People who take video calls from a desktop monitor need a USB webcam with a built-in microphone. It has to sit on the monitor's top edge, stay where it is aimed, and come off again without tools or marks. The same people travel with it, so it also has to stand on a table, go on a camera tripod and fold up for a bag. The picture must be sharp for a face close by and for a whiteboard across the room.

It is used indoors, in dry rooms, and handled daily. It sells at the cheap end of the middle range, so cost counts in every piece, but it must not feel loose after a year.

The maker is an ordinary computer-accessory firm. It has electronics assembly, plastics moulding and a toolroom, and buys from suppliers of castings, pressings, turned parts, springs, extrusions, rubber, optics, cables, plating, printing and packaging.

| Target or limit | Value |
|---|---|
| Yearly volume | 200,000 |
| Picture | 1920 x 1080, at least 70° across the diagonal |
| Sharp range | 0.3 m to far |
| Monitor thickness | 5 to 30 mm |
| Top bezel that may be covered | 12 mm |
| Aim on the monitor | 20° up to 20° down facing ahead; 30° to each side when level |
| Tripod | 1/4-20 UNC (ISO 1222), screw standing 5 mm above its platform |
| Table use | stands on its own |
| Folded size, without lead | 115 x 95 x 40 mm at most |
| Mass with lead | 120 g at most |
| Supply | USB-A port, 4.75 to 5.25 V, 500 mA at most |
| Push on the lens end, head held | 30 N |
| Pull on the lead | 30 N, none of it reaching the electrical joints |

## Design

**1. What the joints must hold**

The head has to stay where it is put. Its middle lies 23 mm from the tilt axis. If the whole product hung there, the torque would be 0.12 kg × 9.81 × 23 mm = 0.027 N m. I set the tilt joint to slip at about 0.10 N m, which leaves room for a stiff lead and is still easy by hand. The clip joint carries the head as well, so it gets about 0.17 N m.

**2. Sharp at 0.3 m and across the room**

A 4.1 mm lens on a 1/2.7 inch sensor gives 78°. Refocusing from far to 0.3 m moves it 4.1² / 300 = 0.056 mm. A lens fixed midway is 0.028 mm out at both ends. At f/2 that is a blur of 0.014 mm, about five pixels. Autofocus cures this but adds an actuator and its driver.

I use a hand-turned ring glued to a stock M12 x 0.5 lens. The whole range takes a ninth of a turn. The lens has 0.5 mm of travel each way, and the rest absorbs tolerances. Outward, the ring's 24.4 mm flange meets the faceplate round its 22.7 mm hole. Inward, the lens head meets its holder.

**3. Gripping 5 to 30 mm**

A fixed hook made for 30 mm leaves 25 mm of slack on a thin screen. A screw clamp fits both but needs winding every time. Two hinged leaves fit the whole range and fold flat.

- The upper leaf lies on the screen's edge, with a padded lip in front. The lip reaches 10.2 mm below the seat pads.
- The lower leaf swings down behind. Its pad meets a 5 mm screen at about 36° and a 30 mm screen at about 81°.

**4. Not tipping forward**

The head overhangs the front. I estimate the centre of mass, without the lead, at 5.5 mm behind the screen's front edge on the thinnest screen with the head aimed 20° down. That includes a 32 x 10 x 8 mm steel block (20 g) by the rear hinge, 35 mm behind that edge. The camera weighs about 90 g without its lead, so without the block the figure is (90 × 5.5 − 20 × 35) / 70 = −3 mm, and the camera tips. The block stays, so mass must be saved elsewhere. With an 11 g ferrite choke on the lead the product would weigh about 130 g, 10 g too much, so the lead has none. That leaves 130 − 11 = 119 g, so close that a sample has to be weighed. Radio interference must be tested without a choke.

**5. Hinges that outlast creep**

A bolt squeezing plastic directly is cheapest. But 62 N shortens an 18.4 mm ABS knuckle by only 0.01 mm, so that much creep loses all the friction. A coil spring compressed 1.9 mm hardly notices.

- Each hinge is a knuckle between two ears, on a shoulder bolt done up hard against a nut. The shoulder fixes the spring at 6 mm, so nothing is adjusted.
- The spring passes through one ear and presses the knuckle onto the other, so no ear bends.
- With friction of 0.28 at the ear and at the spring's end, tilt slips at 62 N × 0.28 × (3.2 + 2.5) mm = 0.10 N m. The clip, with thicker wire and 107 N, slips at 0.17 N m.

**6. Turning the head**

A ball joint would tilt and turn in one, but it lets the horizon go crooked and relies on a squeezed plastic socket. I keep tilt separate and let the head turn on a 7 mm post. A screw into the post could work loose as the head turns. Instead, an arched fork of 0.5 mm stainless strip slides into the post's groove and draws the neck's shoulder onto a flat on the shell. I estimate 35 N and a turning torque of about 0.09 N m, still to be tested.

**7. A head that opens from the front**

A rear shell carries the board, the neck and the lead, and a faceplate closes it. Two screws run down hollow pillars, through notches in the board, into shell bosses. A glued smoked panel hides them and lets the two lamps shine through. Repair means prising the panel off.

A push on the ring passes through the lens holder and the board to two shell ribs directly behind the holder's walls: 30 N / 22 mm² = 1.4 MPa. The board hardly bends.

**8. Pull on the lead**

There is 8 mm between the shell's floor and the board, too little for a knot in a 4 mm lead. A cable tie is drawn tight on the jacket and shut in a box under the board. Tie and box squeeze the jacket to 3.3 mm, and the cores beyond stay slack.

**9. Table and tripod**

With the clip opened about 55°, the lower leaf is a foot. The tilt axis then stands 25 mm ahead of the rear hinge, over a rubber pad centred at 24.4 mm. A brass insert in the same place takes the tripod screw.

**Making, at 200,000 a year**

- *Shell, faceplate, neck, both leaves:* moulded ABS, stiff and cheap. It asks for draft, cored sections and slides for the hinge bores.
- *Focus ring:* moulded ABS, chrome plated, with a rounded rim and room for glue.
- *Panel and lens holder:* moulded PC, smoked and opaque black. The holder's thread is tapped.
- *Hinge bolts:* cold headed, thread rolled, zinc plated, with a relief at the shoulder.
- *Coil springs:* coiled, ends ground. *Swivel spring:* blanked and bent with 2 mm radii.
- *Insert:* turned brass, moulded into the lower leaf.
- *Weight:* sawn from flat bar and plated.
- *Pads:* die-cut rubber, one thickness each. *Caps and microphone boot:* moulded TPE and silicone.
- *Lamp spacers:* cut nylon tube.
- *Board:* four-layer FR4, 60 x 20.6 x 1.2 mm.

**Bought:** lens, lead with plug, lamps, microphone, connectors, 2 x 6 screws, M2.5 nuts, cable tie, electronic components.

**Assembly**

1. Populate the board; screw on the holder from behind; fit lens and ring.
2. Put the neck's post through the empty shell and push in the swivel spring.
3. Feed in the lead, tighten the tie and press it into its box.
4. Screw down the board and plug in the lead and microphone.
5. Fit the faceplate, drive two screws and glue on the panel.
6. Fit weight and pads to the leaves; join leaves and neck with nuts, springs and bolts; push in the caps.
7. Focus on a chart and test the sound.

**Check against the brief**

| Target | Verdict |
|---|---|
| 200,000 a year | every process suits it; mould cavities and assembly hours still to be worked out |
| Picture | lens met, 78°; sensor and controller still to be chosen and tested |
| 0.3 m to far | travel met: 0.056 mm needed, 0.5 mm each way; where focus falls in it must be worked out from the chosen sensor's height |
| Monitors 5 to 30 mm | fit met at both ends; balance to be tested |
| 12 mm bezel | met: 10.2 mm |
| Aim | up and down met: 30° up, far past 20° down; turning when level to be tested, as the head clears the leaf by only 0.3 mm |
| Tripod | met: full thread to 5.5 mm |
| Table | met by geometry: the head's middle is 7 mm ahead of the tilt axis, the pad's edge 12 mm. Aimed 20° down it is 2 mm past that edge, but the block is 25 mm behind it: 20 g × 25 mm outweighs at most 70 g × 2 mm |
| Folded size | met: about 100 x 82 x 36 mm |
| Mass | to be tested: about 119 g by the sum in 4, only 1 g inside the limit |
| Supply | to be tested; estimate 150 mA |
| 30 N push | met by calculation: 2.8 MPa even if one rib takes it all, and ABS yields at about 40 MPa |
| 30 N pull | to be tested; it rests on friction |
| Cost | not costed |
| Not loose after a year | 0.01 mm of creep costs the tilt spring only 0.5% of its force; wear of hinges and swivel to be tested |
| Off without tools or marks | comes off by hand, and only rubber touches the screen; staining to be tested |

Weak spots still open:

- The swivel seat stays shut to an estimated 35 N × 4.1 mm = 0.14 N m, not far above the tilt joint's slip torque.
- A downward push near the head's end rocks it off the seat at about 35 × 8.9 / (33 − 8.9) = 13 N, which a hand easily exceeds. Before release the neck's shoulder and its seat must grow, or the fork be made stiffer.
- Turned sideways, the head tips back less before it meets the leaf.
- The swivel has no stop, so the lead can be twisted. It needs a stop, or a life test of the lead in twist.
- Hinge torques rest on an assumed friction value, to be measured on samples.
- Nothing is sealed against water; the brief asks only for dry rooms.

design.py (build123d, millimetres) builds the pieces and their assembly, and ends with product, the parts list, where each made piece names the folder of its shop programs. Its other words: bodies: what moves as one, the first standing still; joins: how the copies of a body hold; joints: a tree, each at 0 in the pose drawn; after: joints that move first; holds_by: the pair that keeps a setting, or hand, or load; lifted: off the floor for this move; flexible: thin and springy; stops: copies that meet at the end of a range; springs: their two ends; cables: drawn only; order: each copy with the way it comes from, and how far; show: about six seconds of the product at work; yearly: how many are made in a year; spec: the ratings, loads, sizes and flows of such a product.

FILE: design.py
from math import cos, radians, sin, sqrt, tan

from build123d import *


# Head: z runs from the back to the face, y points to its top
SEAM = (82.2, 34.8, 24.7, 10.5)  # length, width, end radius, corner radius
FACE = (80, 32.6, 23.6, 9.4)
BACK = (79, 29, 19, 12.5)
DEPTH, SEAM_Z, BACK_R = 28, 23, 5
WALL, FACE_T, RIM_T, TONGUE = 1.8, 2.2, 3, 1.2
LAND, BEVEL_X, BEVEL_Y = 1.5, 14.7, 15.3
DOT_D, DOT_X, DOT_ARC, DOT_PITCH = 0.9, 37.8, 21.4, (2.95, 1.5)
PANEL, PANEL_ARM, PANEL_T, PANEL_GAP = (16.5, 12.55), (20, 4.45, 30.5), 1, 0.25  # corner; root, half width and tip of an arm
MIC_AT, MIC_HOLE = (-27.6, -7.5), 1.6
LAMPS = [(14.7, -8.2), (-14.7, -8.2)]
PILLARS, PILLAR_D, PILLAR_FLOOR = [(-27, 0), (27, 0)], 6.3, 1.4  # screws under the panel
SLANT = (SEAM[1] - BACK[1]) / 2 / SEAM_Z
INSIDE_Z = DEPTH - FACE_T

# Camera module
BOARD_L, BOARD_W, BOARD_T, BOARD_Z, BOARD_R, NOTCH = 60, 20.6, 1.2, 9.8, 1, 7.4
BOARD_HOLES, HOLDER_HOLES = [(-27, 7), (27, 7), (27, -7)], [(-10, 0), (10, 0)]
HEADER_AT, MIC_HEADER_AT, HEADER_PITCH, LAMP_PITCH = (-19, 2.5), (-22.5, -7.6), 1.25, 2.54
SCREW_HOLE, PILOT, PILOT_PC, BOSS_D = 2.2, 1.6, 1.7, 4.4
HOLDER_W, HOLDER_BASE, HOLDER_H, HOLDER_WALL = 15.2, 6, 14, 1.3
REST_T, REST_L = 1, 11  # ribs behind the holder
LENS_THREAD, LENS_PITCH, FOCUS = 12, 0.5, 0.5  # S-mount M12 x 0.5 with damping grease; travel each way
LENS_D, GLASS_D = 15, 11
LENS_HEAD, LENS_L = 4.5, 9
RING_D, RING_HOLE, RING_PROUD, RING_STEPS = 21.5, 22.7, 4.7, 5
FLANGE_D, FLANGE_T = 24.4, 1.2
SPACER_D, SPACER_WALL, SPACER_L = 4.5, 0.7, 9
MIC_D, MIC_H, BOOT_T = 6, 2.7, 0.8
BOARD_TOP = BOARD_Z + BOARD_T
LENS_Z = BOARD_TOP + HOLDER_H + FOCUS
FLANGE_Z = INSIDE_Z - FOCUS - LENS_Z

# Hinges: x along the bolt. Its shoulder is done up against the nut with 0.25 N m, which locks it and fixes the spring's length
KNUCKLE_R, KNUCKLE_W, HINGE_W, CAP_T = 4.2, 18.4, 39, 0.9
BORE, SOCKET_D, PLUG_L, EAR_PLAY = 3.6, 6.4, 2.4, 0.3
NUT_AF, NUT_H, NUT_X = 5, 2, 12.2  # ISO 4032 M2.5
BOLT_D, BOLT_HEAD_D, BOLT_HEAD_H, KEY_AF, KEY_DEPTH = 3.4, 6.2, 1.8, 2.5, 1.2
THREAD_D, THREAD_PITCH, THREAD_L, RELIEF_D, RELIEF_W = 2.5, 0.45, 3.5, 1.9, 0.6
SPRING_D, SPRING_L, SPRING_COILS = 6, 6, 2.5
TILT_WIRE, TILT_FREE = 1, 7.9  # 62 N: the head tilts at 0.10 N m
CLIP_WIRE, CLIP_FREE = 1.2, 7.4  # 107 N: the clip opens at 0.17 N m
NECK_Y, NECK_Z = 21.9, 7
BOLT_X = KNUCKLE_W / 2 + SPRING_L
BOLT_GRIP = BOLT_X + NUT_X

POST_D, POST_HEAD, WAIST_D, WAIST_W = 7, 1.8, 5, 1.2
SHOULDER_Y, PAD_Y, SEAT_W = 16.8, 13.25, 17.8
FORK_L, FORK_T, FORK_TIP, FORK_PRONG, FORK_BACK, FORK_TOP = 30, 0.5, 3, 3, 10, 14
FORK_FLAT, FORK_ARCH, FORK_FREE = 9, 2, 6  # its wings are bent 6 degrees further than they sit
FORK_RISE = (FORK_L - FORK_FLAT) / 2 * tan(radians(FORK_ARCH))
FLANK_Z = NECK_Y - PAD_Y + FORK_RISE + FORK_T

# Clip: each leaf has its origin on the hinge at its ears
CLIP_W, CLIP_R, LEAF_T, LEAF_FRONT, LEAF_EDGE = 43.4, 5.5, 6.2, 8.7, 1.8
SPAN, RISE, ARM_POCKET = 56.8, 8.7, 6
LIP_T, LIP_TOP, LIP_PAD, LIP_PAD_R, LIP_SINK = 2.8, 13, (31, 9.5, 1.5), 0.6, 1
FOOT_Y, FOOT_L, FOOT_TOP, FOOT_BEVEL = 24.4, 38.8, 7.3, 1.8
FOOT_PAD, PAD_R, PAD_HOLE, PAD_SINK = (34.5, 26, 1), 2, 9.4, 0.3
INSERT_D, MOUTH_D, TRIPOD_D, TRIPOD_PITCH = 9, 7.6, 6.35, 1.27  # tripod socket 1/4-20 UNC, ISO 1222
INSERT_L, INSERT_PROUD, TAP_DRILL, DRILL_DEPTH = 12, 0.7, 5.1, 9.5
TRIPOD_DEPTH, TAP_LEAD = 5.5, 2  # full thread, and the bottoming tap's lead beyond it
GROOVE_AT, GROOVE_W, GROOVE_DEEP = 6.5, 1.5, 0.7
CLIP_WALL, RIB_T, DRAFT = 2, 1.2, 0.6
SEAT_PAD, SEAT_PAD_AT, JAW_PAD_Y, JAW_RIBS = (9, 21, 5), (14.5, -23.2), 38.4, 5  # rubber on the monitor's top and back
WEIGHT, WEIGHT_Y = (32, 10, 8), 12.3  # 20 g by the clip's hinge outweigh the overhanging head
LEAF_FACE = LEAF_T - KNUCKLE_R
FOOT_DROP = RISE - LEAF_FACE
FOOT_ROOF = FOOT_TOP - PAD_SINK - CLIP_WALL
TAP_DEPTH = TRIPOD_DEPTH + TAP_LEAD

# Lead
CABLE_D, PLUG_W, PLUG_T = 4, 15.5, 7.6
USB_W, USB_T, USB_L = 12, 4.5, 13  # USB 2.0 Standard-A plug
CRADLE_AT, CABLE_TURN, CABLE_RUN = (-21.4, -6), 8, 17
SLOT_END, SLOT_W, SLOT_H = 4.6, 4.4, 4.5  # the lead's slot passes the 8 x 3.2 inner plug
TIE_W, TIE_T, PINCH_D = 2.5, 0.9, 3.3  # tie and cradle squeeze the jacket to 3.3
CABLE_Z = WALL + TIE_T + PINCH_D / 2

LEAN, TILT, OPEN = 1.3, 5.7, 5.5
MIN = (Align.CENTER, Align.CENTER, Align.MIN)
MAX = (Align.CENTER, Align.CENTER, Align.MAX)


def pill(size, inset=0):
    """The head's outline: straight sides, barrel ends, round corners."""
    length, width, end_r, corner_r = size
    x, y, r = length / 2 - inset, width / 2 - inset, end_r - inset
    corner = x - r + sqrt(r * r - y * y)
    with BuildSketch() as s:
        with BuildLine():
            for k in (1, -1):
                Line((-k * corner, k * y), (k * corner, k * y))
                ThreePointArc((k * corner, k * y), (k * x, 0), (k * corner, -k * y))
        make_face()
        fillet(s.vertices(), corner_r - inset)
    return s.sketch


def cross(grow=0):
    """The centre panel's outline."""
    (x, y), (root, half, tip) = PANEL, PANEL_ARM
    end = tip - 1.2
    with BuildSketch() as s:
        with BuildLine():
            for k in (1, -1):
                Polyline([(k * u, k * v) for u, v in ((-end, half), (-root, half), (-x, y), (x, y), (root, half), (end, half))])
                ThreePointArc((k * end, k * half), (k * tip, 0), (k * end, -k * half))
        make_face()
        fillet(s.vertices(), 2.4)
        if grow:
            offset(amount=grow)
    return s.sketch


def turned(*points):
    """A solid of revolution about z from (radius, z) corners."""
    with BuildPart() as p:
        with BuildSketch(Plane.XZ):
            Polygon(*points, align=None)
        revolve(axis=Axis.Z)
    return p.part


def drafted(*rows):
    """A ruled solid through the head's outlines: (size, inset, z) each."""
    with BuildPart() as p:
        for size, inset, z in rows:
            with BuildSketch(Plane.XY.offset(z)):
                add(pill(size, inset))
        loft(ruled=True)
    return p.part


def tub(inset):
    with BuildPart() as p:
        add(drafted((BACK, inset * (1 - SLANT), inset), (SEAM, inset, SEAM_Z)))
        fillet(p.edges().group_by(Axis.Z)[0], BACK_R - inset)
    return p.part


CRADLE = Pos(*CRADLE_AT) * Rot(Z=CABLE_TURN)
POST = Pos(0, 0, NECK_Z) * Rot(X=-90)


def pilot(depth, d=PILOT):
    """A cored hole for a thread-forming screw, down from z = 0."""
    r = d / 2 + 0.03
    return turned((0, 0), (r, 0), (r - 0.01 * depth, -depth), (0, -depth))


def cable_slot():
    """A round-ended slot through the back and its edge, in which the lead rises gently to the floor."""
    with BuildPart() as p:
        with BuildSketch(CRADLE * Pos(-SLOT_END - CABLE_RUN, 0, -1)):
            SlotOverall(2 * CABLE_RUN, SLOT_W + 0.1)
        extrude(amount=1 + SLOT_H, taper=1)
        fillet(p.edges().group_by(Axis.Z)[-1], SLOT_W / 2 - 0.3)
    return p.part


def cradle():
    """A box that shuts the pull stop in under the board, and bears the board's corner; its walls pinch the lead."""
    length, width, r = TIE_W + 0.3, PINCH_D + 2 * TIE_T + 0.3, PINCH_D / 2
    with BuildPart() as p:
        with BuildSketch(Plane.XY.offset(BOARD_Z)):
            RectangleRounded(length + 2 * REST_T, width + 2 * REST_T, 0.6)
        extrude(amount=WALL / 2 - BOARD_Z, taper=-DRAFT)
        with BuildSketch(Plane.XY.offset(WALL)):
            Rectangle(length, width)
        extrude(amount=BOARD_Z, taper=-DRAFT, mode=Mode.SUBTRACT)
        with BuildSketch(Plane.YZ):
            with Locations((0, CABLE_Z)):
                Circle(r)
                Polygon((-r, 0), (r, 0), (r + 0.3, BOARD_Z), (-r - 0.3, BOARD_Z), align=None)
        extrude(amount=2 * length, both=True, mode=Mode.SUBTRACT)
    return p.part


def make_shell():
    with BuildPart() as p:
        add(tub(0))
        # Seat for the neck's shoulder
        with BuildSketch(Plane.XZ.offset(SHOULDER_Y)):
            with Locations((0, WALL)):
                RectangleRounded(SEAT_W, SEAM_Z - WALL - 1, 3, align=(Align.CENTER, Align.MIN))
        extrude(amount=-4, taper=-1)
        add(tub(WALL), mode=Mode.SUBTRACT)
        # Slot for the lead, with round edges
        add(cable_slot(), mode=Mode.SUBTRACT)
        fillet(p.edges(Select.NEW), 0.6)
        # Bosses for the board and the faceplate
        with Locations(Pos(Z=BOARD_Z)), Locations(BOARD_HOLES + PILLARS):
            Cone(BOSS_D / 2 + 0.15, BOSS_D / 2, BOARD_Z - WALL / 2, align=MAX)
            add(pilot(BOARD_Z - WALL), mode=Mode.SUBTRACT)
        # Ribs behind the lens holder's skirt take a push on the ring, and the thrust of its outer stop, off the board
        with BuildSketch(Plane.XY.offset(BOARD_Z)):
            with GridLocations(HOLDER_W - HOLDER_WALL, 0, 2, 1):
                SlotOverall(REST_L, REST_T, rotation=90)
        extrude(amount=WALL / 2 - BOARD_Z, taper=-DRAFT)
        with Locations(CRADLE):
            add(cradle())
        # Land for the swivel spring, with a ramp that tensions it as it is pushed in
        with BuildSketch(Plane.YZ), Locations((-PAD_Y, NECK_Z)):
            Polygon((0.03, -4), (-0.03, 1.7), (-1.1, 4.7), (-1, -4), align=None)
        extrude(amount=FORK_L / 2 + 2, both=True)
        with Locations(POST * Pos(Z=-SHOULDER_Y)):
            Cylinder(POST_D / 2 + 0.15, 6, align=MIN, mode=Mode.SUBTRACT)
    return p.part


def make_faceplate():
    dots = [(k * (DOT_X - i * DOT_PITCH[0] - DOT_ARC + sqrt(DOT_ARC**2 - (j * DOT_PITCH[1]) ** 2)), j * DOT_PITCH[1])
            for k in (1, -1) for i in range(6) for j in range(-9, 10) if i < 3 or abs(j) > 3]
    with BuildPart() as p:
        add(drafted((SEAM, 0, SEAM_Z), (SEAM, 0.05, SEAM_Z + LAND), (FACE, 0, DEPTH)))
        # Bevels on the long edges
        for k in (1, -1):
            for y, z in ((BEVEL_Y, DEPTH), (SEAM[1] / 2, SEAM_Z + LAND + 0.1)):
                with BuildSketch(Plane.XY.offset(z)):
                    Polygon((-BEVEL_X, k * y), (BEVEL_X, k * y), (BEVEL_X + 7, k * (y + 3)), (-BEVEL_X - 7, k * (y + 3)), align=None)
            loft(ruled=True, mode=Mode.SUBTRACT)
        # Tongue, room, screw pillars and microphone collar
        add(drafted((SEAM, WALL + 0.25, SEAM_Z - TONGUE), (SEAM, WALL + 0.1, SEAM_Z)))
        add(drafted((SEAM, RIM_T, SEAM_Z - TONGUE), (SEAM, RIM_T + 0.1, INSIDE_Z)), mode=Mode.SUBTRACT)
        with Locations(Pos(Z=BOARD_Z)), Locations(PILLARS):
            Cone(PILLAR_D / 2, PILLAR_D / 2 + 0.2, INSIDE_Z - BOARD_Z, align=MIN)
            Cylinder(SCREW_HOLE / 2, PILLAR_FLOOR, align=MIN, mode=Mode.SUBTRACT)
            with Locations(Pos(Z=PILLAR_FLOOR)):
                Cone(PILLAR_D / 2 - 1.1, PILLAR_D / 2 - 0.9, DEPTH - BOARD_Z, align=MIN, mode=Mode.SUBTRACT)
        with Locations((*MIC_AT, INSIDE_Z)):
            Cylinder(MIC_D / 2 + BOOT_T + 1, 3, align=MAX)
            Cylinder(MIC_D / 2 + BOOT_T - 0.02, 3, align=MAX, mode=Mode.SUBTRACT)
        # Two fingers keep the swivel spring down
        with BuildSketch(Plane.XY.offset(NECK_Z + FORK_BACK + 0.2)):
            with Locations((0, -PAD_Y)), GridLocations(FORK_TOP - 2, 0, 2, 1):
                Rectangle(RIB_T, 2.6)
        extrude(amount=INSIDE_Z - NECK_Z - FORK_BACK, taper=-DRAFT)
        with BuildSketch(Plane.XY.offset(DEPTH)):
            add(cross(PANEL_GAP))
        extrude(amount=-PANEL_T, mode=Mode.SUBTRACT)
        with BuildSketch(Plane.XY.offset(DEPTH)):
            with Locations(dots):
                Circle(DOT_D / 2)
        extrude(amount=-0.6, mode=Mode.SUBTRACT)
        with BuildSketch(Plane.XY.offset(DEPTH)):
            Circle(RING_HOLE / 2)
            with Locations(MIC_AT):
                Circle(MIC_HOLE / 2)
            with Locations(LAMPS):
                Circle(1.7)
        extrude(amount=-FACE_T, mode=Mode.SUBTRACT)
    return p.part


def make_panel():
    with BuildPart() as p:
        with BuildSketch():
            add(cross())
            Circle(RING_HOLE / 2, mode=Mode.SUBTRACT)
        extrude(amount=PANEL_T)
    return p.part


def make_focus_ring():
    r, top, seat = RING_D / 2, DEPTH + RING_PROUD - LENS_Z, LENS_D / 2 + 0.05
    steps = [(r - 0.8 - 0.5 * i, top - 0.35 * (i + j)) for i in range(RING_STEPS) for j in (0, 1)]
    lip = r - 0.8 - 0.5 * RING_STEPS - 0.2
    with BuildPart() as p:
        add(turned((FLANGE_D / 2, FLANGE_Z - FLANGE_T), (FLANGE_D / 2, FLANGE_Z), (r + 0.1, FLANGE_Z), (r, top), *steps,
                   (lip, steps[-1][1]), (lip, LENS_HEAD), (seat, LENS_HEAD), (seat + 0.06, FLANGE_Z - FLANGE_T)))
        fillet(p.edges().filter_by(GeomType.CIRCLE).group_by(Axis.Z)[-1].sort_by(SortBy.RADIUS)[-1], 0.4)
    return p.part


def make_lens_holder():
    with BuildPart() as p:
        with BuildSketch():
            RectangleRounded(HOLDER_W, HOLDER_W, 1.5)
        extrude(amount=HOLDER_BASE, taper=1)
        with BuildSketch():
            SlotCenterToCenter(2 * HOLDER_HOLES[1][0], BOSS_D)
        extrude(amount=HOLDER_BASE, taper=1)
        with Locations(Pos(Z=HOLDER_BASE)):
            Cone(LENS_THREAD / 2 + HOLDER_WALL + 0.1, LENS_THREAD / 2 + HOLDER_WALL - 0.1, HOLDER_H - HOLDER_BASE, align=MIN)
        with BuildSketch():
            RectangleRounded(HOLDER_W - 2 * HOLDER_WALL, HOLDER_W - 2 * HOLDER_WALL, 0.6)
        extrude(amount=HOLDER_BASE - HOLDER_WALL, taper=1, mode=Mode.SUBTRACT)
        Cylinder(LENS_THREAD / 2, HOLDER_H, align=MIN, mode=Mode.SUBTRACT)
        with Locations(HOLDER_HOLES):
            add(pilot(HOLDER_BASE, PILOT_PC), rotation=(180, 0, 0), mode=Mode.SUBTRACT)
    return p.part


def make_board():
    with BuildPart() as p:
        with BuildSketch() as s:
            Rectangle(BOARD_L, BOARD_W)
            with Locations(PILLARS):
                Rectangle(NOTCH, NOTCH, mode=Mode.SUBTRACT)
            fillet(s.vertices(), BOARD_R)
            with Locations(BOARD_HOLES + HOLDER_HOLES):
                Circle(SCREW_HOLE / 2, mode=Mode.SUBTRACT)
            with Locations(LAMPS), GridLocations(LAMP_PITCH, 0, 2, 1):
                Circle(0.45, mode=Mode.SUBTRACT)
        extrude(amount=BOARD_T)
    return p.part


def make_spacer():
    return make_washer(SPACER_D - 2 * SPACER_WALL, SPACER_D, SPACER_L)


def make_boot():
    r, h = MIC_D / 2, MIC_H + BOOT_T
    return turned((1, 0), (1, -BOOT_T), (0.94 * r, -BOOT_T), (0.94 * r, -h), (r + BOOT_T, -h), (r + BOOT_T, -0.3), (r + BOOT_T - 0.3, 0))


def make_neck():
    """z runs along the post."""
    shoulder, end, r, waist = NECK_Y - SHOULDER_Y, FLANK_Z + POST_HEAD, POST_D / 2, WAIST_D / 2
    with BuildPart() as p:
        with BuildSketch(Plane.YZ):
            Circle(KNUCKLE_R)
            Trapezoid(2 * KNUCKLE_R, shoulder, 89, align=(Align.CENTER, Align.MIN))
            Circle(BORE / 2, mode=Mode.SUBTRACT)
        extrude(amount=KNUCKLE_W / 2, both=True)
        # Grooved swivel post, cored out
        add(turned((0, shoulder), (r + 0.04, shoulder), (r, FLANK_Z - WAIST_W), (waist, FLANK_Z - WAIST_W), (waist, FLANK_Z), (r - 0.02, FLANK_Z),
                   (r - 0.04, end - 0.3), (r - 0.3, end), (0, end)))
        with Locations(Pos(Z=end)):
            Hole(1, 7.9)
    return p.part


def fork_corners():
    """The swivel spring's right half, from its slot's mouth round to its back."""
    return [(WAIST_D / 2 + 0.1, FORK_PRONG), (FORK_FLAT / 2 + 1, FORK_PRONG), (FORK_L / 2, FORK_TIP / 2), (FORK_L / 2, -FORK_TIP / 2), (FORK_TOP / 2, -FORK_BACK)]


def make_swivel_spring():
    half, root = fork_corners(), (WAIST_D / 2 + 0.1, 0)
    with BuildPart() as p:
        with BuildSketch(Plane.XZ) as arch:
            bends = [(-FORK_L / 2, -FORK_RISE), (-FORK_FLAT / 2, 0), (FORK_FLAT / 2, 0), (FORK_L / 2, -FORK_RISE)]
            Polygon(*bends, *((x, z + FORK_T) for x, z in reversed(bends)), align=None)
            fillet(arch.vertices().filter_by_position(Axis.X, -FORK_FLAT, FORK_FLAT), 4 * FORK_T)
        extrude(amount=FORK_BACK, both=True)
        with BuildSketch() as plan:
            with BuildLine():
                Polyline(root, *half, *((-x, y) for x, y in reversed(half)), (-root[0], 0))
                ThreePointArc((-root[0], 0), (0, -root[0]), root)
            make_face()
            fillet([v for v in plan.vertices() if abs(v.Y) > 1], 0.6)
        extrude(amount=2, both=True, mode=Mode.INTERSECT)
    return p.part


def make_hinge_bolt():
    r, thread, relief, tip = BOLT_D / 2, THREAD_D / 2, RELIEF_D / 2, -BOLT_GRIP - THREAD_L
    with BuildPart() as p:
        add(turned((0, tip), (thread, tip), (thread, -BOLT_GRIP - RELIEF_W), (relief, -BOLT_GRIP - RELIEF_W), (relief, -BOLT_GRIP), (r, -BOLT_GRIP), (r, 0),
                   (BOLT_HEAD_D / 2, 0), (BOLT_HEAD_D / 2, BOLT_HEAD_H), (0, BOLT_HEAD_H)))
        chamfer(p.edges().group_by(Axis.Z)[-1], 0.3)
        with BuildSketch(Plane.XY.offset(BOLT_HEAD_H)):
            RegularPolygon(KEY_AF / 2, 6, major_radius=False)
        extrude(amount=-KEY_DEPTH, mode=Mode.SUBTRACT)
    return p.part


def make_tilt_spring():
    return make_washer(SPRING_D - 2 * TILT_WIRE, SPRING_D, SPRING_L)


def make_clip_spring():
    return make_washer(SPRING_D - 2 * CLIP_WIRE, SPRING_D, SPRING_L)


def ears(toward, thick, reach):
    """Two ears on arms that run toward +y (1) or -y (-1); their inner faces have draft both ways."""
    with BuildPart() as p:
        with BuildSketch(Plane.YZ):
            Circle(KNUCKLE_R)
            with Locations((toward * reach / 2, KNUCKLE_R - thick / 2)):
                Rectangle(reach, thick)
        extrude(amount=HINGE_W / 2, both=True)
        with BuildSketch():
            with Locations((EAR_PLAY / 2, 0)):
                Rectangle(KNUCKLE_W + EAR_PLAY, 4 * reach)
        extrude(amount=KNUCKLE_R, both=True, taper=-0.5, mode=Mode.SUBTRACT)
    return p.part


def sockets():
    """The bolt's way through a pair of ears. Its head runs in the ear at +x, through which its spring pushes the knuckle
    onto the ear at -x; so no ear has to bend. The nut is drawn into a tapered hexagon there, and has no play."""
    with BuildPart() as p:
        with Locations(Plane.YZ):
            Cylinder(BORE / 2, HINGE_W)
        for k, floor in ((1, 0), (-1, NUT_X + NUT_H)):
            with BuildSketch(Plane.YZ.offset(k * HINGE_W / 2)):
                Circle(SOCKET_D / 2)
            extrude(amount=k * (floor - HINGE_W / 2), taper=DRAFT)
        with BuildSketch(Plane.YZ.offset(-NUT_X)):
            RegularPolygon(NUT_AF / 2 - 0.05, 6, major_radius=False)
        extrude(amount=-NUT_H, taper=-4)
    return p.part


PEDESTAL = KNUCKLE_R + RISE * tan(radians(DRAFT))
LEAF_L = SPAN + PEDESTAL - LEAF_FRONT
LEAF_MID = (0, -LEAF_FRONT - LEAF_L / 2)
LIP_BACK = -LEAF_FRONT - LIP_T

def make_upper_leaf():
    with BuildPart() as p:
        with BuildSketch() as plan:
            with Locations(LEAF_MID):
                RectangleRounded(CLIP_W, LEAF_L, CLIP_R)
        extrude(amount=LIP_TOP, taper=DRAFT)
        extrude(plan.sketch, amount=-KNUCKLE_R, taper=DRAFT)
        fillet(p.edges().group_by(Axis.Z)[0], LEAF_EDGE)
        # Lip, with round shoulders and a recess for its pad
        with BuildSketch(Plane.YZ):
            Polygon((LIP_BACK - 0.15, LEAF_FACE), (LIP_BACK, LIP_TOP), (-LEAF_FRONT - 1, LIP_TOP), (-LEAF_FRONT, LIP_TOP - 1),
                    (0, LIP_TOP + 1), (-2 * SPAN, LIP_TOP + 1), (-2 * SPAN, LEAF_FACE), align=None)
        extrude(amount=CLIP_W, both=True, mode=Mode.SUBTRACT)
        with BuildSketch(Plane.XZ):
            RectangleRounded(CLIP_W + 0.2, 2 * LIP_TOP, 6)
        extrude(amount=2 * SPAN, mode=Mode.INTERSECT)
        with BuildSketch(Plane.XY.offset(LIP_TOP - LIP_PAD[1])):
            with Locations((0, LIP_BACK)):
                Rectangle(LIP_PAD[0] + 0.2, 2 * LIP_SINK)
        extrude(amount=LIP_PAD[1], taper=-DRAFT, mode=Mode.SUBTRACT)
        # Ribbed pocket
        with BuildSketch(Plane.XY.offset(LEAF_FACE)):
            with Locations((0, LEAF_MID[1] - 0.5)):
                RectangleRounded(CLIP_W - 2 * CLIP_WALL, LEAF_L - 2 * CLIP_WALL - 1, CLIP_R - CLIP_WALL)
                with GridLocations(KNUCKLE_W - RIB_T, 0, 2, 1):
                    Rectangle(RIB_T, LEAF_L, mode=Mode.SUBTRACT)
                Rectangle(CLIP_W, RIB_T, mode=Mode.SUBTRACT)
            with Locations((0, -SPAN)):
                Rectangle(KNUCKLE_W, 2 * PEDESTAL + 0.4, mode=Mode.SUBTRACT)
        extrude(amount=CLIP_WALL - LEAF_T, taper=DRAFT, mode=Mode.SUBTRACT)
        # Rear knuckle on its pedestal
        with BuildSketch(Plane.YZ):
            with Locations((-SPAN, RISE)):
                Circle(KNUCKLE_R)
                Trapezoid(2 * PEDESTAL, RISE, 90 - DRAFT, align=(Align.CENTER, Align.MAX))
                Circle(BORE / 2, mode=Mode.SUBTRACT)
        extrude(amount=KNUCKLE_W / 2, both=True)
        with BuildSketch(Plane.XY.offset(-KNUCKLE_R)):  # cored out
            with Locations((0, -SPAN)), GridLocations(KNUCKLE_W / 2 - 1, 0, 2, 1):
                RectangleRounded(6.6, 4.4, 1)
        extrude(amount=RISE + 0.6, taper=DRAFT, mode=Mode.SUBTRACT)
        add(ears(-1, 2 * KNUCKLE_R, LEAF_FRONT + 1.6))
        add(sockets(), mode=Mode.SUBTRACT)
        # Pockets in the arms' sides
        for k in (1, -1):
            with BuildSketch(Plane.YZ.offset(k * HINGE_W / 2)):
                with Locations((-ARM_POCKET, 0)):
                    RectangleRounded(3, 4.4, 0.6)
            extrude(amount=-k * 8, taper=1, mode=Mode.SUBTRACT)
    return p.part


def insert_blank():
    """The insert before drilling; the plastic keys into its groove and knurl."""
    r = INSERT_D / 2
    return turned((0, 0), (r, 0), (r, -GROOVE_AT), (r - GROOVE_DEEP, -GROOVE_AT), (r - GROOVE_DEEP, -GROOVE_AT - GROOVE_W),
                  (r, -GROOVE_AT - GROOVE_W), (r, -INSERT_L), (0, -INSERT_L))


def make_insert():
    r, drill = TRIPOD_D / 2, TAP_DRILL / 2
    with BuildPart() as p:
        add(insert_blank())
        add(turned((0, 0), (MOUTH_D / 2, 0), (r, r - MOUTH_D / 2), (r, -TAP_DEPTH), (drill, -TAP_DEPTH), (drill, -DRILL_DEPTH),
                   (0, -DRILL_DEPTH - drill / tan(radians(59)))), mode=Mode.SUBTRACT)
    return p.part


FOOT = Pos(0, FOOT_Y, FOOT_TOP - PAD_SINK)
INSERT = FOOT * Pos(Z=INSERT_PROUD)  # a tripod's screw squeezes the pad until the brass bears


def make_lower_leaf():
    boss_end = INSERT.position.Z - INSERT_L
    with BuildPart() as p:
        with BuildSketch() as plan:
            with Locations((0, FOOT_Y)):
                RectangleRounded(CLIP_W, FOOT_L, CLIP_R)
        extrude(amount=FOOT_TOP, taper=DRAFT)
        extrude(plan.sketch, amount=-FOOT_DROP, taper=DRAFT)
        chamfer(p.edges().group_by(Axis.Z)[-1], FOOT_BEVEL)
        fillet(p.edges().group_by(Axis.Z)[0], 0.6)
        # Hollow, with a ribbed boss, room behind it for the weight, and ribs that bear the jaw's pad
        with BuildSketch(Plane.XY.offset(-FOOT_DROP)):
            with Locations((0, FOOT_Y)):
                RectangleRounded(CLIP_W - 2 * CLIP_WALL, FOOT_L - 2 * CLIP_WALL, CLIP_R - CLIP_WALL)
        extrude(amount=FOOT_DROP + FOOT_ROOF, taper=DRAFT, mode=Mode.SUBTRACT)
        with BuildSketch(Plane.XY.offset(boss_end)):
            with Locations((0, FOOT_Y)):
                Circle(INSERT_D / 2 + CLIP_WALL)
                Rectangle(CLIP_W - CLIP_WALL, RIB_T)
                Rectangle(RIB_T, (FOOT_L - CLIP_WALL) / 2, align=(Align.CENTER, Align.MIN))
        extrude(amount=FOOT_TOP - CLIP_WALL - boss_end, taper=-DRAFT)
        with BuildSketch(Plane.XY.offset(-FOOT_DROP)):
            with Locations((0, JAW_PAD_Y - 0.5)), GridLocations((LIP_PAD[0] - 3) / (JAW_RIBS - 1), 0, JAW_RIBS, 1):
                Rectangle(RIB_T, LIP_PAD[1] - 1)
        extrude(amount=FOOT_DROP + FOOT_TOP - CLIP_WALL, taper=-DRAFT)
        add(ears(1, 5, FOOT_Y - FOOT_L / 2 + 1.8))
        add(sockets(), mode=Mode.SUBTRACT)
        with BuildSketch(FOOT):
            RectangleRounded(FOOT_PAD[0] + 0.3, FOOT_PAD[1] + 0.3, 2.1)
        extrude(amount=PAD_SINK, mode=Mode.SUBTRACT)
        with Locations(INSERT):
            add(insert_blank(), mode=Mode.SUBTRACT)
    return p.part


def make_foot_pad():
    with BuildPart() as p:
        with BuildSketch():
            RectangleRounded(*FOOT_PAD[:2], PAD_R)
            Circle(PAD_HOLE / 2, mode=Mode.SUBTRACT)
        extrude(amount=FOOT_PAD[2])
    return p.part


def pad(size, radius):
    with BuildPart() as p:
        with BuildSketch():
            RectangleRounded(*size[:2], radius)
        extrude(amount=size[2])
    return p.part


def make_lip_pad():
    return pad(LIP_PAD, LIP_PAD_R)


def make_seat_pad():
    return pad(SEAT_PAD, PAD_R)


def make_weight():
    with BuildPart() as p:
        Box(*WEIGHT)
    return p.part


def make_cap():
    r = SOCKET_D / 2
    plug = [(r + 0.04, 0), (r + 0.04, -0.7), (r + 0.2, -1), (r + 0.2, -1.6), (r - 0.2, -PLUG_L), (r - 1.1, -PLUG_L), (r - 1.1, -0.3), (0, -0.3)]  # with a gripping ring
    with BuildPart() as p:
        add(turned((0, CAP_T), (KNUCKLE_R - 0.2, CAP_T), (KNUCKLE_R - 0.2, 0), *plug))
        fillet(p.edges().group_by(Axis.Z)[-1], 0.6)
    return p.part


# Bought parts


def make_screw(d, length, head_d, head_h):
    """Pan head with a cross recess."""
    point = (0.1 * d, 0.8 * d)
    with BuildPart() as p:
        add(turned((0, -length), (point[0], -length), (d / 2, point[1] - length), (d / 2, 0), (head_d / 2, 0), (head_d / 2, head_h / 2), (head_d / 3, head_h), (0, head_h)))
        with BuildSketch(Plane.XY.offset(head_h)):
            Rectangle(d, d / 4)
            Rectangle(d / 4, d)
        extrude(amount=-head_h / 2, mode=Mode.SUBTRACT)
    return p.part


def make_nut():
    with BuildPart() as p:
        with BuildSketch():
            RegularPolygon(NUT_AF / 2, 6, major_radius=False, rotation=90)
            Circle(THREAD_D / 2, mode=Mode.SUBTRACT)
        extrude(amount=NUT_H)
    return p.part


def make_washer(bore, outside, thick):
    return turned((bore / 2, 0), (outside / 2, 0), (outside / 2, thick), (bore / 2, thick))


def make_lens():
    r, glass = LENS_D / 2, GLASS_D / 2
    throat = [(step, LENS_HEAD - 2 - 0.8 * (i + j)) for i, step in enumerate((4.8, 3, 1.8, 0.8)) for j in (0, 1)]
    return turned((3.5, -LENS_L), (LENS_THREAD / 2, -LENS_L), (LENS_THREAD / 2, 0), (r, 0), (r, LENS_HEAD), (glass + 0.7, LENS_HEAD), (glass, LENS_HEAD - 0.5),
                  (glass, LENS_HEAD - 1), (glass + 0.6, LENS_HEAD - 1), (glass + 0.6, LENS_HEAD - 2), *throat)


def make_lens_glass():
    with BuildPart() as p:
        with BuildSketch(Plane.XZ):
            with BuildLine():
                Polyline((0, 1.8), (0, 0), (GLASS_D / 2 + 0.6, 0), (GLASS_D / 2 + 0.6, 1), (GLASS_D / 2, 1))
                RadiusArc((0, 1.8), (GLASS_D / 2, 1), 19.4)
            make_face()
        revolve(axis=Axis.Z)
    return p.part


def make_lamp():
    with BuildPart() as p:
        Cylinder(1.5, 5.2, align=MIN)
        fillet(p.edges().group_by(Axis.Z)[-1], 1.4)
        Cylinder(1.9, 1, align=MIN)
        with GridLocations(LAMP_PITCH, 0, 2, 1):
            Cylinder(0.25, SPACER_L + BOARD_T + 1, align=MAX)
    return p.part


def make_microphone():
    with BuildPart() as p:
        Cylinder(MIC_D / 2, MIC_H, align=MAX)
        with Locations(Pos(Z=-MIC_H)), GridLocations(2, 0, 2, 1):
            Cylinder(0.6, 0.4, align=MAX)
    return p.part


def make_header(ways):
    row = (ways - 1) * HEADER_PITCH
    with BuildPart() as p:
        Box(3.7, row + 3, 4.7, align=MIN)
        Box(2.8, row + 6.4, 1.2, align=MIN)
        with Locations(Pos(Z=1.2)):
            Box(2.6, row + 1.8, 3.5, align=MIN, mode=Mode.SUBTRACT)
    return p.part


def make_crimp_plug(ways):
    row = (ways - 1) * HEADER_PITCH
    with BuildPart() as p:
        Box(2.64, row + 1.84, 3.5, align=MIN)
        with Locations(Pos(Z=3.5)):
            Box(3.2, row + 3, 1, align=MIN)
    return p.part


def make_pull_stop():
    with BuildPart() as p:
        add(make_washer(PINCH_D, PINCH_D + 2 * TIE_T, TIE_W))
        with Locations((0, PINCH_D / 2 + 1.9)):
            Box(4.4, 3.4, TIE_W, align=MIN)
    return p.part


def tail(radius, length, slots, slot_w):
    """A strain relief along x, slotted from each side in turn."""
    with BuildPart() as p:
        with Locations(Plane.YZ):
            Cone(radius, radius - 0.4, length, align=MIN)
        for i, x in enumerate(slots):
            with Locations(Pos(x) * Rot(X=90 * i)), GridLocations(0, 6.2, 1, 2):
                Box(slot_w, 4.6, 10, mode=Mode.SUBTRACT)
        with Locations(Plane.YZ):
            Cylinder(CABLE_D / 2 + 0.3, length, align=MIN)
    return p.part


def make_plug_grip():
    """x runs from the shell's root toward the lead."""
    with BuildPart() as p:
        with BuildSketch():
            with BuildLine():
                Polyline((0, 0), (0, PLUG_W / 2), (11.5, PLUG_W / 2))
                RadiusArc((11.5, PLUG_W / 2), (20, 4.8), -12)
                Line((20, 4.8), (20, 0))
                mirror(about=Plane.XZ)
            make_face()
        extrude(amount=PLUG_T / 2, both=True)
        fillet(p.edges().filter_by(Plane.XY).filter_by(lambda e: abs(e.center().Y) > 1), 1)
        with Locations((7, 0, PLUG_T / 2), (7, 0, -PLUG_T / 2)):
            Box(10, 8, 0.5, mode=Mode.SUBTRACT)
        with Locations((6, 0)), GridLocations(1.9, PLUG_W + 0.5, 4, 2):
            Cylinder(0.6, PLUG_T, mode=Mode.SUBTRACT)
        with Locations((20, 0)):
            add(tail(3.8, 9, (1.4, 3.9, 6.4), 1.2))
    return p.part


def make_plug_shell():
    with BuildPart() as p:
        with BuildSketch(Plane.YZ):
            RectangleRounded(USB_W, USB_T, 0.5)
            Rectangle(USB_W - 0.6, USB_T - 0.6, mode=Mode.SUBTRACT)
        extrude(amount=-USB_L)
        with Locations((6.3 - USB_L, 0)), GridLocations(0, 6, 1, 2):
            Box(2, 2.5, USB_T, mode=Mode.SUBTRACT)
        with BuildSketch(Plane.XY.offset(USB_T / 2)):  # dovetailed seam
            with BuildLine():
                Polyline((-USB_L, 0), (-10.2, 0), (-10.4, 1), (-7.4, 1), (-7.6, 0), (-1.6, 0), (-1.8, 1), (0, 1))
                offset(amount=0.06)
            make_face()
        extrude(amount=-0.15, mode=Mode.SUBTRACT)
    return p.part


def make_plug_tongue():
    with BuildPart() as p:
        Box(USB_L - 0.2, USB_W - 0.6, USB_T / 2 - 0.3, align=(Align.MAX, Align.CENTER, Align.MIN))
        Box(USB_L - 8.8, USB_W - 0.6, USB_T - 0.6, align=(Align.MAX, Align.CENTER, Align.CENTER))
    return p.part


CLIP = Pos(Z=KNUCKLE_R + (SPAN + KNUCKLE_R - LEAF_EDGE) * sin(radians(LEAN))) * Rot(X=LEAN)
HEAD = CLIP * Rot(X=TILT) * Pos(0, NECK_Y, -NECK_Z)
JAW = CLIP * Pos(0, -SPAN, RISE) * Rot(X=OPEN)
SWIVEL = HEAD * POST * Pos(Z=FORK_RISE - PAD_Y)
MIC = HEAD * Pos(*MIC_AT, INSIDE_Z)
HEADER = HEAD * Pos(*HEADER_AT, BOARD_TOP)
MIC_HEADER = HEAD * Pos(*MIC_HEADER_AT, BOARD_TOP) * Rot(Z=-90)
ANCHOR = HEAD * CRADLE * Pos(Z=CABLE_Z)
PLUG = Pos(-210.3, -2.8, PLUG_T / 2) * Rot(Z=-71)

if __name__ == "__main__":
    cap, spacer, lamp, nut = make_cap(), make_spacer(), make_lamp(), make_nut()
    bolt, screw, lip_pad, seat_pad = make_hinge_bolt(), make_screw(2, 6, 3.8, 1.66), make_lip_pad(), make_seat_pad()
    assembly = Compound(children=[
        CLIP * make_upper_leaf(),  # Upper leaf-1
        CLIP * Pos(0, LIP_BACK + LIP_SINK, LIP_TOP - LIP_PAD[1]) * Rot(X=90 - DRAFT) * Pos(0, LIP_PAD[1] / 2) * lip_pad,  # Lip pad-1
        *[CLIP * Pos(k * SEAT_PAD_AT[0], SEAT_PAD_AT[1], CLIP_WALL - KNUCKLE_R) * seat_pad for k in (1, -1)],  # Seat pad
        JAW * make_lower_leaf(),  # Lower leaf-1
        JAW * INSERT * make_insert(),  # Insert-1
        JAW * FOOT * make_foot_pad(),  # Foot pad-1
        JAW * Pos(0, JAW_PAD_Y, -FOOT_DROP - LIP_PAD[2]) * lip_pad,  # Jaw pad-1
        JAW * Pos(0, WEIGHT_Y, FOOT_ROOF - WEIGHT[2] / 2) * make_weight(),  # Weight-1
        *[leaf * Rot(Y=90) * Pos(Z=BOLT_X) * bolt for leaf in (CLIP, JAW)],  # Hinge bolt
        CLIP * Rot(Y=90) * Pos(Z=KNUCKLE_W / 2) * make_tilt_spring(),  # Tilt spring-1
        JAW * Rot(Y=90) * Pos(Z=KNUCKLE_W / 2) * make_clip_spring(),  # Clip spring-1
        *[leaf * Rot(Y=-90) * Pos(Z=NUT_X) * nut for leaf in (CLIP, JAW)],  # Hinge nut
        *[leaf * Rot(Y=a) * Pos(Z=HINGE_W / 2) * cap for leaf in (CLIP, JAW) for a in (90, -90)],  # Cap
        HEAD * POST * Pos(Z=-NECK_Y) * make_neck(),  # Neck-1
        SWIVEL * make_swivel_spring(),  # Swivel spring-1
        HEAD * make_shell(),  # Shell-1
        HEAD * make_faceplate(),  # Faceplate-1
        *[HEAD * Pos(x, y, BOARD_Z + PILLAR_FLOOR) * screw for x, y in PILLARS],  # Face screw
        HEAD * Pos(Z=DEPTH - PANEL_T) * make_panel(),  # Panel-1
        HEAD * Pos(Z=BOARD_Z) * make_board(),  # Board-1
        *[HEAD * Pos(x, y, BOARD_TOP) * screw for x, y in BOARD_HOLES],  # Board screw
        HEAD * Pos(Z=BOARD_TOP) * make_lens_holder(),  # Lens holder-1
        *[HEAD * Pos(x, y, BOARD_Z) * Rot(X=180) * screw for x, y in HOLDER_HOLES],  # Holder screw
        HEAD * Pos(Z=LENS_Z) * make_lens(),  # Lens-1
        HEAD * Pos(Z=LENS_Z + LENS_HEAD - 2) * make_lens_glass(),  # Lens glass-1
        HEAD * Pos(Z=LENS_Z) * make_focus_ring(),  # Focus ring-1
        *[HEAD * Pos(x, y, BOARD_TOP) * spacer for x, y in LAMPS],  # Spacer
        HEAD * Pos(*LAMPS[0], BOARD_TOP + SPACER_L) * lamp,  # Red lamp-1
        HEAD * Pos(*LAMPS[1], BOARD_TOP + SPACER_L) * lamp,  # Green lamp-1
        MIC * make_boot(),  # Boot-1
        MIC * Pos(Z=-BOOT_T) * make_microphone(),  # Microphone-1
        MIC_HEADER * make_header(2),  # Microphone header-1
        MIC_HEADER * Pos(Z=1.2) * make_crimp_plug(2),  # Microphone plug-1
        HEADER * make_header(5),  # Header-1
        HEADER * Pos(Z=1.2) * make_crimp_plug(5),  # Inner plug-1
        ANCHOR * Pos(-TIE_W / 2) * Location(Plane.YZ) * make_pull_stop(),  # Pull stop-1
        PLUG * make_plug_grip(),  # Plug grip-1
        PLUG * make_plug_shell(),  # Plug shell-1
        PLUG * make_plug_tongue(),  # Plug tongue-1
    ])


def at(frame, *point):
    return [round(v, 3) for v in (frame * Pos(*point)).position]


def way(frame, *vector):
    return [round(v, 5) for v in (frame * Pos(*vector)).position - frame.position]


def run(start, points, end):
    """A cable from start to end through points of the body at its end."""
    chain = [Vector(p) for p in (start[1], *points, end[1])]
    return [start, *([end[0], list(b), list((c - a).normalized())] for a, b, c in zip(chain, chain[1:], chain[2:])), end]


def copies(*names):
    return [n if "-" in n else n + "-1" for n in names]


def put(names, direction=None, travel=30, **more):
    return {"put": [n if n[0] == "@" else copies(n)[0] for n in names.split(", ")], **({"from": direction, "travel": travel} if direction else {}), **more}


def made(name, material, finish):
    return {name: {"folder": name.lower().replace(" ", "_"), "material": material, "finish": finish}}


HANK = [(-54, 10, 2), (-65, 9, 2), (-76, 5, 2), (-74, -14, 2), (-76, -48, 2), (-73, -63, 2), (-62, -61, 2), (-69, -36, 2), (-67, -22, 3), (-60, 3, 5),
        (-61, 14, 6), (-69, 18, 6), (-77, 11, 6), (-82, -7, 6), (-77, -25, 5), (-80, -54, 5), (-75, -68, 4), (-64, -71, 4), (-55, -64, 5), (-53, -45, 5), (-63, -29, 6), (-69, -18, 9),
        (-64, -2, 10), (-67, 8, 10), (-77, 4, 10), (-79, -10, 9), (-78, -29, 9), (-81, -45, 10), (-80, -62, 9), (-64, -66, 9), (-59, -54, 11), (-62, -37, 14),
        (-65, -23, 17), (-63, -5, 18), (-66, 7, 17), (-81, 5, 14), (-84, -13, 13), (-75, -28, 12), (-65, -44, 14), (-66, -62, 15), (-76, -70, 15), (-86, -65, 16), (-89, -49, 17),
        (-80, -32, 19), (-74, -14, 18), (-70, 3, 14), (-72, 15, 10), (-85, 13, 7), (-88, -6, 5), (-81, -25, 8), (-67, -39, 7), (-66, -59, 11), (-78, -60, 14),
        (-81, -46, 14), (-71, -29, 15), (-61, -7, 13), (-58, 12, 11), (-69, 31, 8), (-93, 48, 4), (-119, 52, 2), (-140, 40, 2), (-144, 19, 2)]
BEND = [(-142, 2, 2), (-138, -16, 2), (-134, -34, 2), (-134, -47, 2), (-141, -62, 2), (-161, -68, 2), (-183, -59, 2), (-196, -43, 2)]
TIE = [(-81, -26, 13), (-76, -25, 21), (-69, -25, 22), (-63, -25, 19), (-60, -26, 10), (-64, -27, 1), (-76, -28, 1)]
FRONT, BACKWARD, UP, LEFT, RIGHT = way(HEAD, 0, 0, 1), way(HEAD, 0, 0, -1), way(HEAD, 0, 1, 0), [-1, 0, 0], [1, 0, 0]
JACKET_END, OUTWARD = 4, way(ANCHOR, -1)
CORES = [(-14, -1, 4.5), (-17, 8.5, 5), (-18.5, 12, 10.5), (-18.5, 10, 18.5)]
MIC_LOOP = [(-30, -7.5, 17), (-34, -2, 15), (-34.5, 6, 17), (-34, 4, 21.5), (-32.5, -4, 20), (-26, -7, 19.5)]
BLACK, RUBBER = "#2e2e30 plastic", "black rubber"
LEAD = "USB 2.0 lead 1.5 m, moulded A plug 5 V 500 mA"
LENS = "lens M12 x 0.5, 4.1 mm, 78 degrees, with infrared-cut filter"
TILT_RANGE, CLIP_RANGE = [-125.9, 47.3], [-1.6, 182.3]  # upright at tilt -95.7; a desk stand at clip 50

product = {
    "name": "USB webcam with folding clip",
    "yearly": 200000,
    "pieces": {
        **made("Upper leaf", "ABS", BLACK), **made("Lower leaf", "ABS", BLACK), **made("Neck", "ABS", BLACK),
        **made("Shell", "ABS", BLACK), **made("Faceplate", "ABS", "#3c3c3e plastic"),
        **made("Panel", "PC", "#48484a translucent plastic"),
        **made("Focus ring", "ABS", "chrome"), **made("Board", "FR4", "black plastic"),
        **made("Spacer", "PA6", "white plastic"), **made("Boot", "silicone", RUBBER), **made("Cap", "TPE", RUBBER),
        **made("Lip pad", "rubber", RUBBER), **made("Foot pad", "rubber", "#707072 plastic"),
        **made("Seat pad", "rubber", RUBBER), "Jaw pad": {"folder": "lip_pad", "material": "rubber", "finish": RUBBER},
        **made("Weight", "mild steel S235", "zinc steel"), **made("Tilt spring", "spring steel", "steel"), **made("Clip spring", "spring steel", "steel"),
        "Swivel spring": {"folder": "swivel_spring", "material": "stainless spring steel 301", "finish": "stainless steel", "flexible": True},
        "Hinge bolt": {"folder": "hinge_bolt", "material": "cold-heading steel C10C", "finish": "zinc steel",
                       "threads": [{"male": True, "d": THREAD_D, "pitch": THREAD_PITCH, "from": [0, 0, -BOLT_GRIP - RELIEF_W], "to": [0, 0, -BOLT_GRIP - THREAD_L]}]},
        "Insert": {"folder": "insert", "material": "brass C360", "finish": "brass"},

        "Lens holder": {"folder": "lens_holder", "material": "PC", "finish": "black plastic",
                        "threads": [{"male": False, "d": LENS_THREAD, "pitch": LENS_PITCH, "from": [0, 0, HOLDER_H], "to": [0, 0, HOLDER_BASE - HOLDER_WALL]}]},
        "Hinge nut": {"bought": "ISO4032 M2.5"},
        "Face screw": {"bought": "TAPPING 2x6"}, "Board screw": {"bought": "TAPPING 2x6"}, "Holder screw": {"bought": "TAPPING 2x6"},
        "Lens": {"bought": LENS, "material": "PC", "finish": "black plastic", "grams": 2.5,
                 "threads": [{"male": True, "d": LENS_THREAD, "pitch": LENS_PITCH, "from": [0, 0, 0], "to": [0, 0, -LENS_L]}]},
        "Lens glass": {"bought": LENS, "material": "glass", "finish": "#1d4a34 glass", "grams": 0.4},
        "Red lamp": {"bought": "LED 3 mm red 2 V 20 mA, long leads", "finish": "red plastic", "grams": 0.15},

        "Green lamp": {"bought": "LED 3 mm green 2.1 V 20 mA, long leads", "finish": "green plastic", "grams": 0.15},
        "Microphone": {"bought": "electret microphone capsule 6 x 2.7, 2 V 0.5 mA", "finish": "aluminium", "grams": 0.3},
        "Header": {"bought": "pin header 1.25 mm 5-way, upright, 1 A", "material": "PA6", "finish": "white plastic", "grams": 0.2},
        "Inner plug": {"bought": "crimp plug 1.25 mm 5-way, 1 A", "material": "PA6", "finish": "white plastic", "grams": 0.1},
        "Microphone header": {"bought": "pin header 1.25 mm 2-way, upright, 1 A", "material": "PA6", "finish": "white plastic", "grams": 0.1},
        "Microphone plug": {"bought": "crimp plug 1.25 mm 2-way, 1 A", "material": "PA6", "finish": "white plastic", "grams": 0.05},
        "Pull stop": {"bought": "cable tie 2.5 mm", "material": "PA6", "finish": "white plastic", "grams": 0.1},
        "Plug grip": {"bought": LEAD, "material": "PVC", "finish": BLACK, "grams": 3.5},
        "Plug shell": {"bought": LEAD, "material": "steel DC01", "finish": "nickel", "grams": 0.9},
        "Plug tongue": {"bought": LEAD, "material": "PBT-GF30", "finish": "white plastic", "grams": 0.6},
    },
    "bodies": {
        "clip": copies("Upper leaf"),
        "jaw": copies("Lower leaf", "Insert", "Foot pad", "Jaw pad", "Weight", "Hinge bolt-2", "Clip spring", "Hinge nut-2", "Cap-3", "Cap-4"),
        "neck": copies("Neck"),
        "head": copies("Shell", "Faceplate", "Face screw-1", "Face screw-2", "Panel", "Board", "Board screw-1", "Board screw-2", "Board screw-3", "Lens holder", "Holder screw-1", "Holder screw-2",
                       "Spacer-1", "Spacer-2", "Red lamp", "Green lamp", "Boot", "Microphone", "Microphone header", "Microphone plug", "Header", "Inner plug", "Pull stop", "Swivel spring"),
        "lens": copies("Lens", "Lens glass", "Focus ring"),
    },
    "joins": [[*copies(a, b), how] for a, b, how in [
        ("Lip pad", "Upper leaf", "glue"), ("Foot pad", "Lower leaf", "glue"), ("Lower leaf", "Insert", "overmould"),
        ("Seat pad-1", "Upper leaf", "glue"), ("Seat pad-2", "Upper leaf", "glue"), ("Jaw pad", "Lower leaf", "glue"), ("Weight", "Lower leaf", "glue"),
        ("Cap-1", "Upper leaf", "press"), ("Cap-2", "Upper leaf", "press"), ("Cap-3", "Lower leaf", "press"), ("Cap-4", "Lower leaf", "press"),
        ("Panel", "Faceplate", "glue"), ("Focus ring", "Lens", "glue"),
        ("Boot", "Faceplate", "press"), ("Microphone", "Boot", "press"),
        ("Inner plug", "Header", "press"), ("Microphone plug", "Microphone header", "press"),  # friction-locked connectors that unplug
        ("Header", "Board", "solder"), ("Microphone header", "Board", "solder"), ("Red lamp", "Board", "solder"), ("Green lamp", "Board", "solder")]],
    "joints": [
        {"name": "clip", "type": "hinge", "on": "clip", "moves": "jaw", "at": at(JAW), "axis": RIGHT, "range": CLIP_RANGE,
         "holds_by": copies("Lower leaf", "Upper leaf"), "lifted": True},
        {"name": "tilt", "type": "hinge", "on": "clip", "moves": "neck", "at": at(CLIP), "axis": RIGHT, "range": TILT_RANGE,
         "holds_by": copies("Neck", "Upper leaf"), "lifted": True},
        # The swivel has no stop: the lead hangs free from the head and turns with it
        {"name": "swivel", "type": "hinge", "on": "neck", "moves": "head", "at": at(SWIVEL), "axis": UP, "after": {"tilt": -90 - TILT},
         "holds_by": copies("Swivel spring", "Neck"), "lifted": True},
        {"name": "focus", "type": "screw", "on": "head", "moves": "lens", "at": at(HEAD, 0, 0, LENS_Z), "axis": FRONT, "pitch": LENS_PITCH,
         "range": [-360 * FOCUS / LENS_PITCH, 360 * FOCUS / LENS_PITCH]},
    ],
    "stops": [
        {"joint": "clip", "at": CLIP_RANGE[0], "between": copies("Jaw pad", "Seat pad")},
        {"joint": "clip", "at": CLIP_RANGE[1], "between": copies("Lower leaf", "Upper leaf")},
        {"joint": "tilt", "at": TILT_RANGE[0], "between": copies("Shell", "Upper leaf")},
        {"joint": "tilt", "at": TILT_RANGE[1], "between": copies("Shell", "Upper leaf")},
        {"joint": "focus", "at": -360 * FOCUS / LENS_PITCH, "between": copies("Lens", "Lens holder")},
        {"joint": "focus", "at": 360 * FOCUS / LENS_PITCH, "between": copies("Focus ring", "Faceplate")},
    ],
    "springs": [
        {"copy": "Tilt spring-1", "from": ["clip", at(CLIP, BOLT_X)], "to": ["neck", at(CLIP, KNUCKLE_W / 2)]},
        {"copy": "Clip spring-1", "from": ["jaw", at(JAW, BOLT_X)], "to": ["clip", at(JAW, KNUCKLE_W / 2)]},
    ],
    "cables": [
        {"d": CABLE_D, "finish": RUBBER, "through": [*(["head", at(ANCHOR, x), OUTWARD] for x in (JACKET_END, -TIE_W)),
            *run(["head", at(HEAD * CRADLE, -CABLE_RUN, 0, CABLE_D / 2), OUTWARD], HANK + BEND, ["clip", at(PLUG, 29), way(PLUG, -1)])]},
        {"d": 1.4, "finish": RUBBER, "through": run(["clip", [-82, -28, 4], [0, 0, 1]], [(x, y + shift, z) for shift in (0.7, -0.7) for x, y, z in TIE], ["clip", [-82, -29, 5], [0, 0, 1]])},
        # Cores, round the board's edge: 5 V, D-, D+, ground and the shield's drain
        *({"d": 0.8, "finish": f"{colour} plastic", "through": run(["head", at(ANCHOR, JACKET_END, 0.75 * i), way(ANCHOR, 1)],
            [at(HEAD, x - 0.8 * i, y, z) for x, y, z in CORES], ["head", at(HEADER, 0, i * HEADER_PITCH, 5.7), BACKWARD])}
          for i, colour in enumerate(("red", "white", "green", "black", "grey"), -2)),
        # The microphone's wires, long enough to lay the faceplate beside the shell
        *({"d": 0.8, "finish": f"{colour} plastic", "through": run(["head", at(MIC, side, 0, -BOOT_T - MIC_H - 0.4), BACKWARD],
            [at(HEAD, x + side / 2, y + side / 2, z) for x, y, z in MIC_LOOP], ["head", at(MIC_HEADER, 0, side * HEADER_PITCH / 2, 5.7), BACKWARD])}
          for side, colour in ((-1, "red"), (1, "black"))),
    ],
    "order": [
        {"group": "module", "steps": [
            put("Board"), put("Header, Microphone header", FRONT), put("Spacer-1, Spacer-2", FRONT), put("Red lamp, Green lamp", FRONT), put("Lens holder", FRONT),
            put("Holder screw-1, Holder screw-2", BACKWARD), put("Lens, Lens glass", FRONT), put("Focus ring", FRONT)]},
        {"group": "front", "steps": [put("Faceplate"), put("Boot", BACKWARD), put("Microphone", BACKWARD)]},
        {"group": "camera", "steps": [
            put("Neck"), put("Shell", UP), put("Swivel spring", FRONT),
            # The finished lead comes in through its slot, plug first; the tie is drawn tight on it and pressed into the cradle
            put("Pull stop", FRONT), put("@module", FRONT), put("Board screw-1, Board screw-2, Board screw-3", FRONT),
            put("Inner plug, Microphone plug", FRONT), put("@front", FRONT),
            put("Face screw-1, Face screw-2", FRONT), put("Panel", FRONT)]},
        {"group": "foot", "steps": [put("Insert"), put("Lower leaf", way(JAW, 0, 0, -1)), put("Foot pad", way(JAW, 0, 0, 1)),  # the leaf is moulded round the insert
                                    put("Weight, Jaw pad", way(JAW, 0, 0, -1))]},
        put("Upper leaf"), put("Seat pad-1, Seat pad-2", way(CLIP, 0, 0, 1)), put("Lip pad", way(CLIP, 0, -1, 1)), put("@foot", way(JAW, 0, 0, 1)), put("@camera", UP),
        put("Hinge nut-1, Hinge nut-2", LEFT), put("Tilt spring, Clip spring", RIGHT), put("Hinge bolt-1, Hinge bolt-2", RIGHT, 45),
        put("Cap-1, Cap-3", RIGHT), put("Cap-2, Cap-4", LEFT),
        put("Plug grip, Plug shell, Plug tongue", [0, 0, 1]),  # they come moulded on the lead
    ],
    "show": [
        {"move": {"clip": 95}, "seconds": 1.2}, {"light": True, "seconds": 0.6}, {"move": {"focus": 300}, "seconds": 1.2},
        {"move": {"tilt": 30}, "seconds": 1}, {"move": {"swivel": 8}, "seconds": 0.5}, {"move": {"swivel": 0}, "seconds": 0.5},
        {"move": {"tilt": 0, "focus": 0, "clip": 0}, "seconds": 1.2},
    ],
    "spec": {"volts": 5, "watts": 0.75, "grams": 119, "mates": [["Insert-1", "1/4-20"]],
             # A hand on each hinge, a push on the head's end and on the ring, and a pull on the lead
             "loads": [{"joint": "clip", "newtons": 30}, {"joint": "tilt", "newtons": 30},
                       {"on": "Shell-1", "newtons": 30, "way": way(HEAD, 0, -1, 0), "at": at(HEAD, SEAM[0] / 2 - 8, SEAM[1] / 2 - 2, DEPTH / 2)},
                       {"on": "Focus ring-1", "newtons": 30, "way": BACKWARD, "at": at(HEAD, 0, 0, DEPTH + RING_PROUD)},
                       {"on": "Pull stop-1", "newtons": 30, "way": OUTWARD, "at": at(ANCHOR)}]},
}
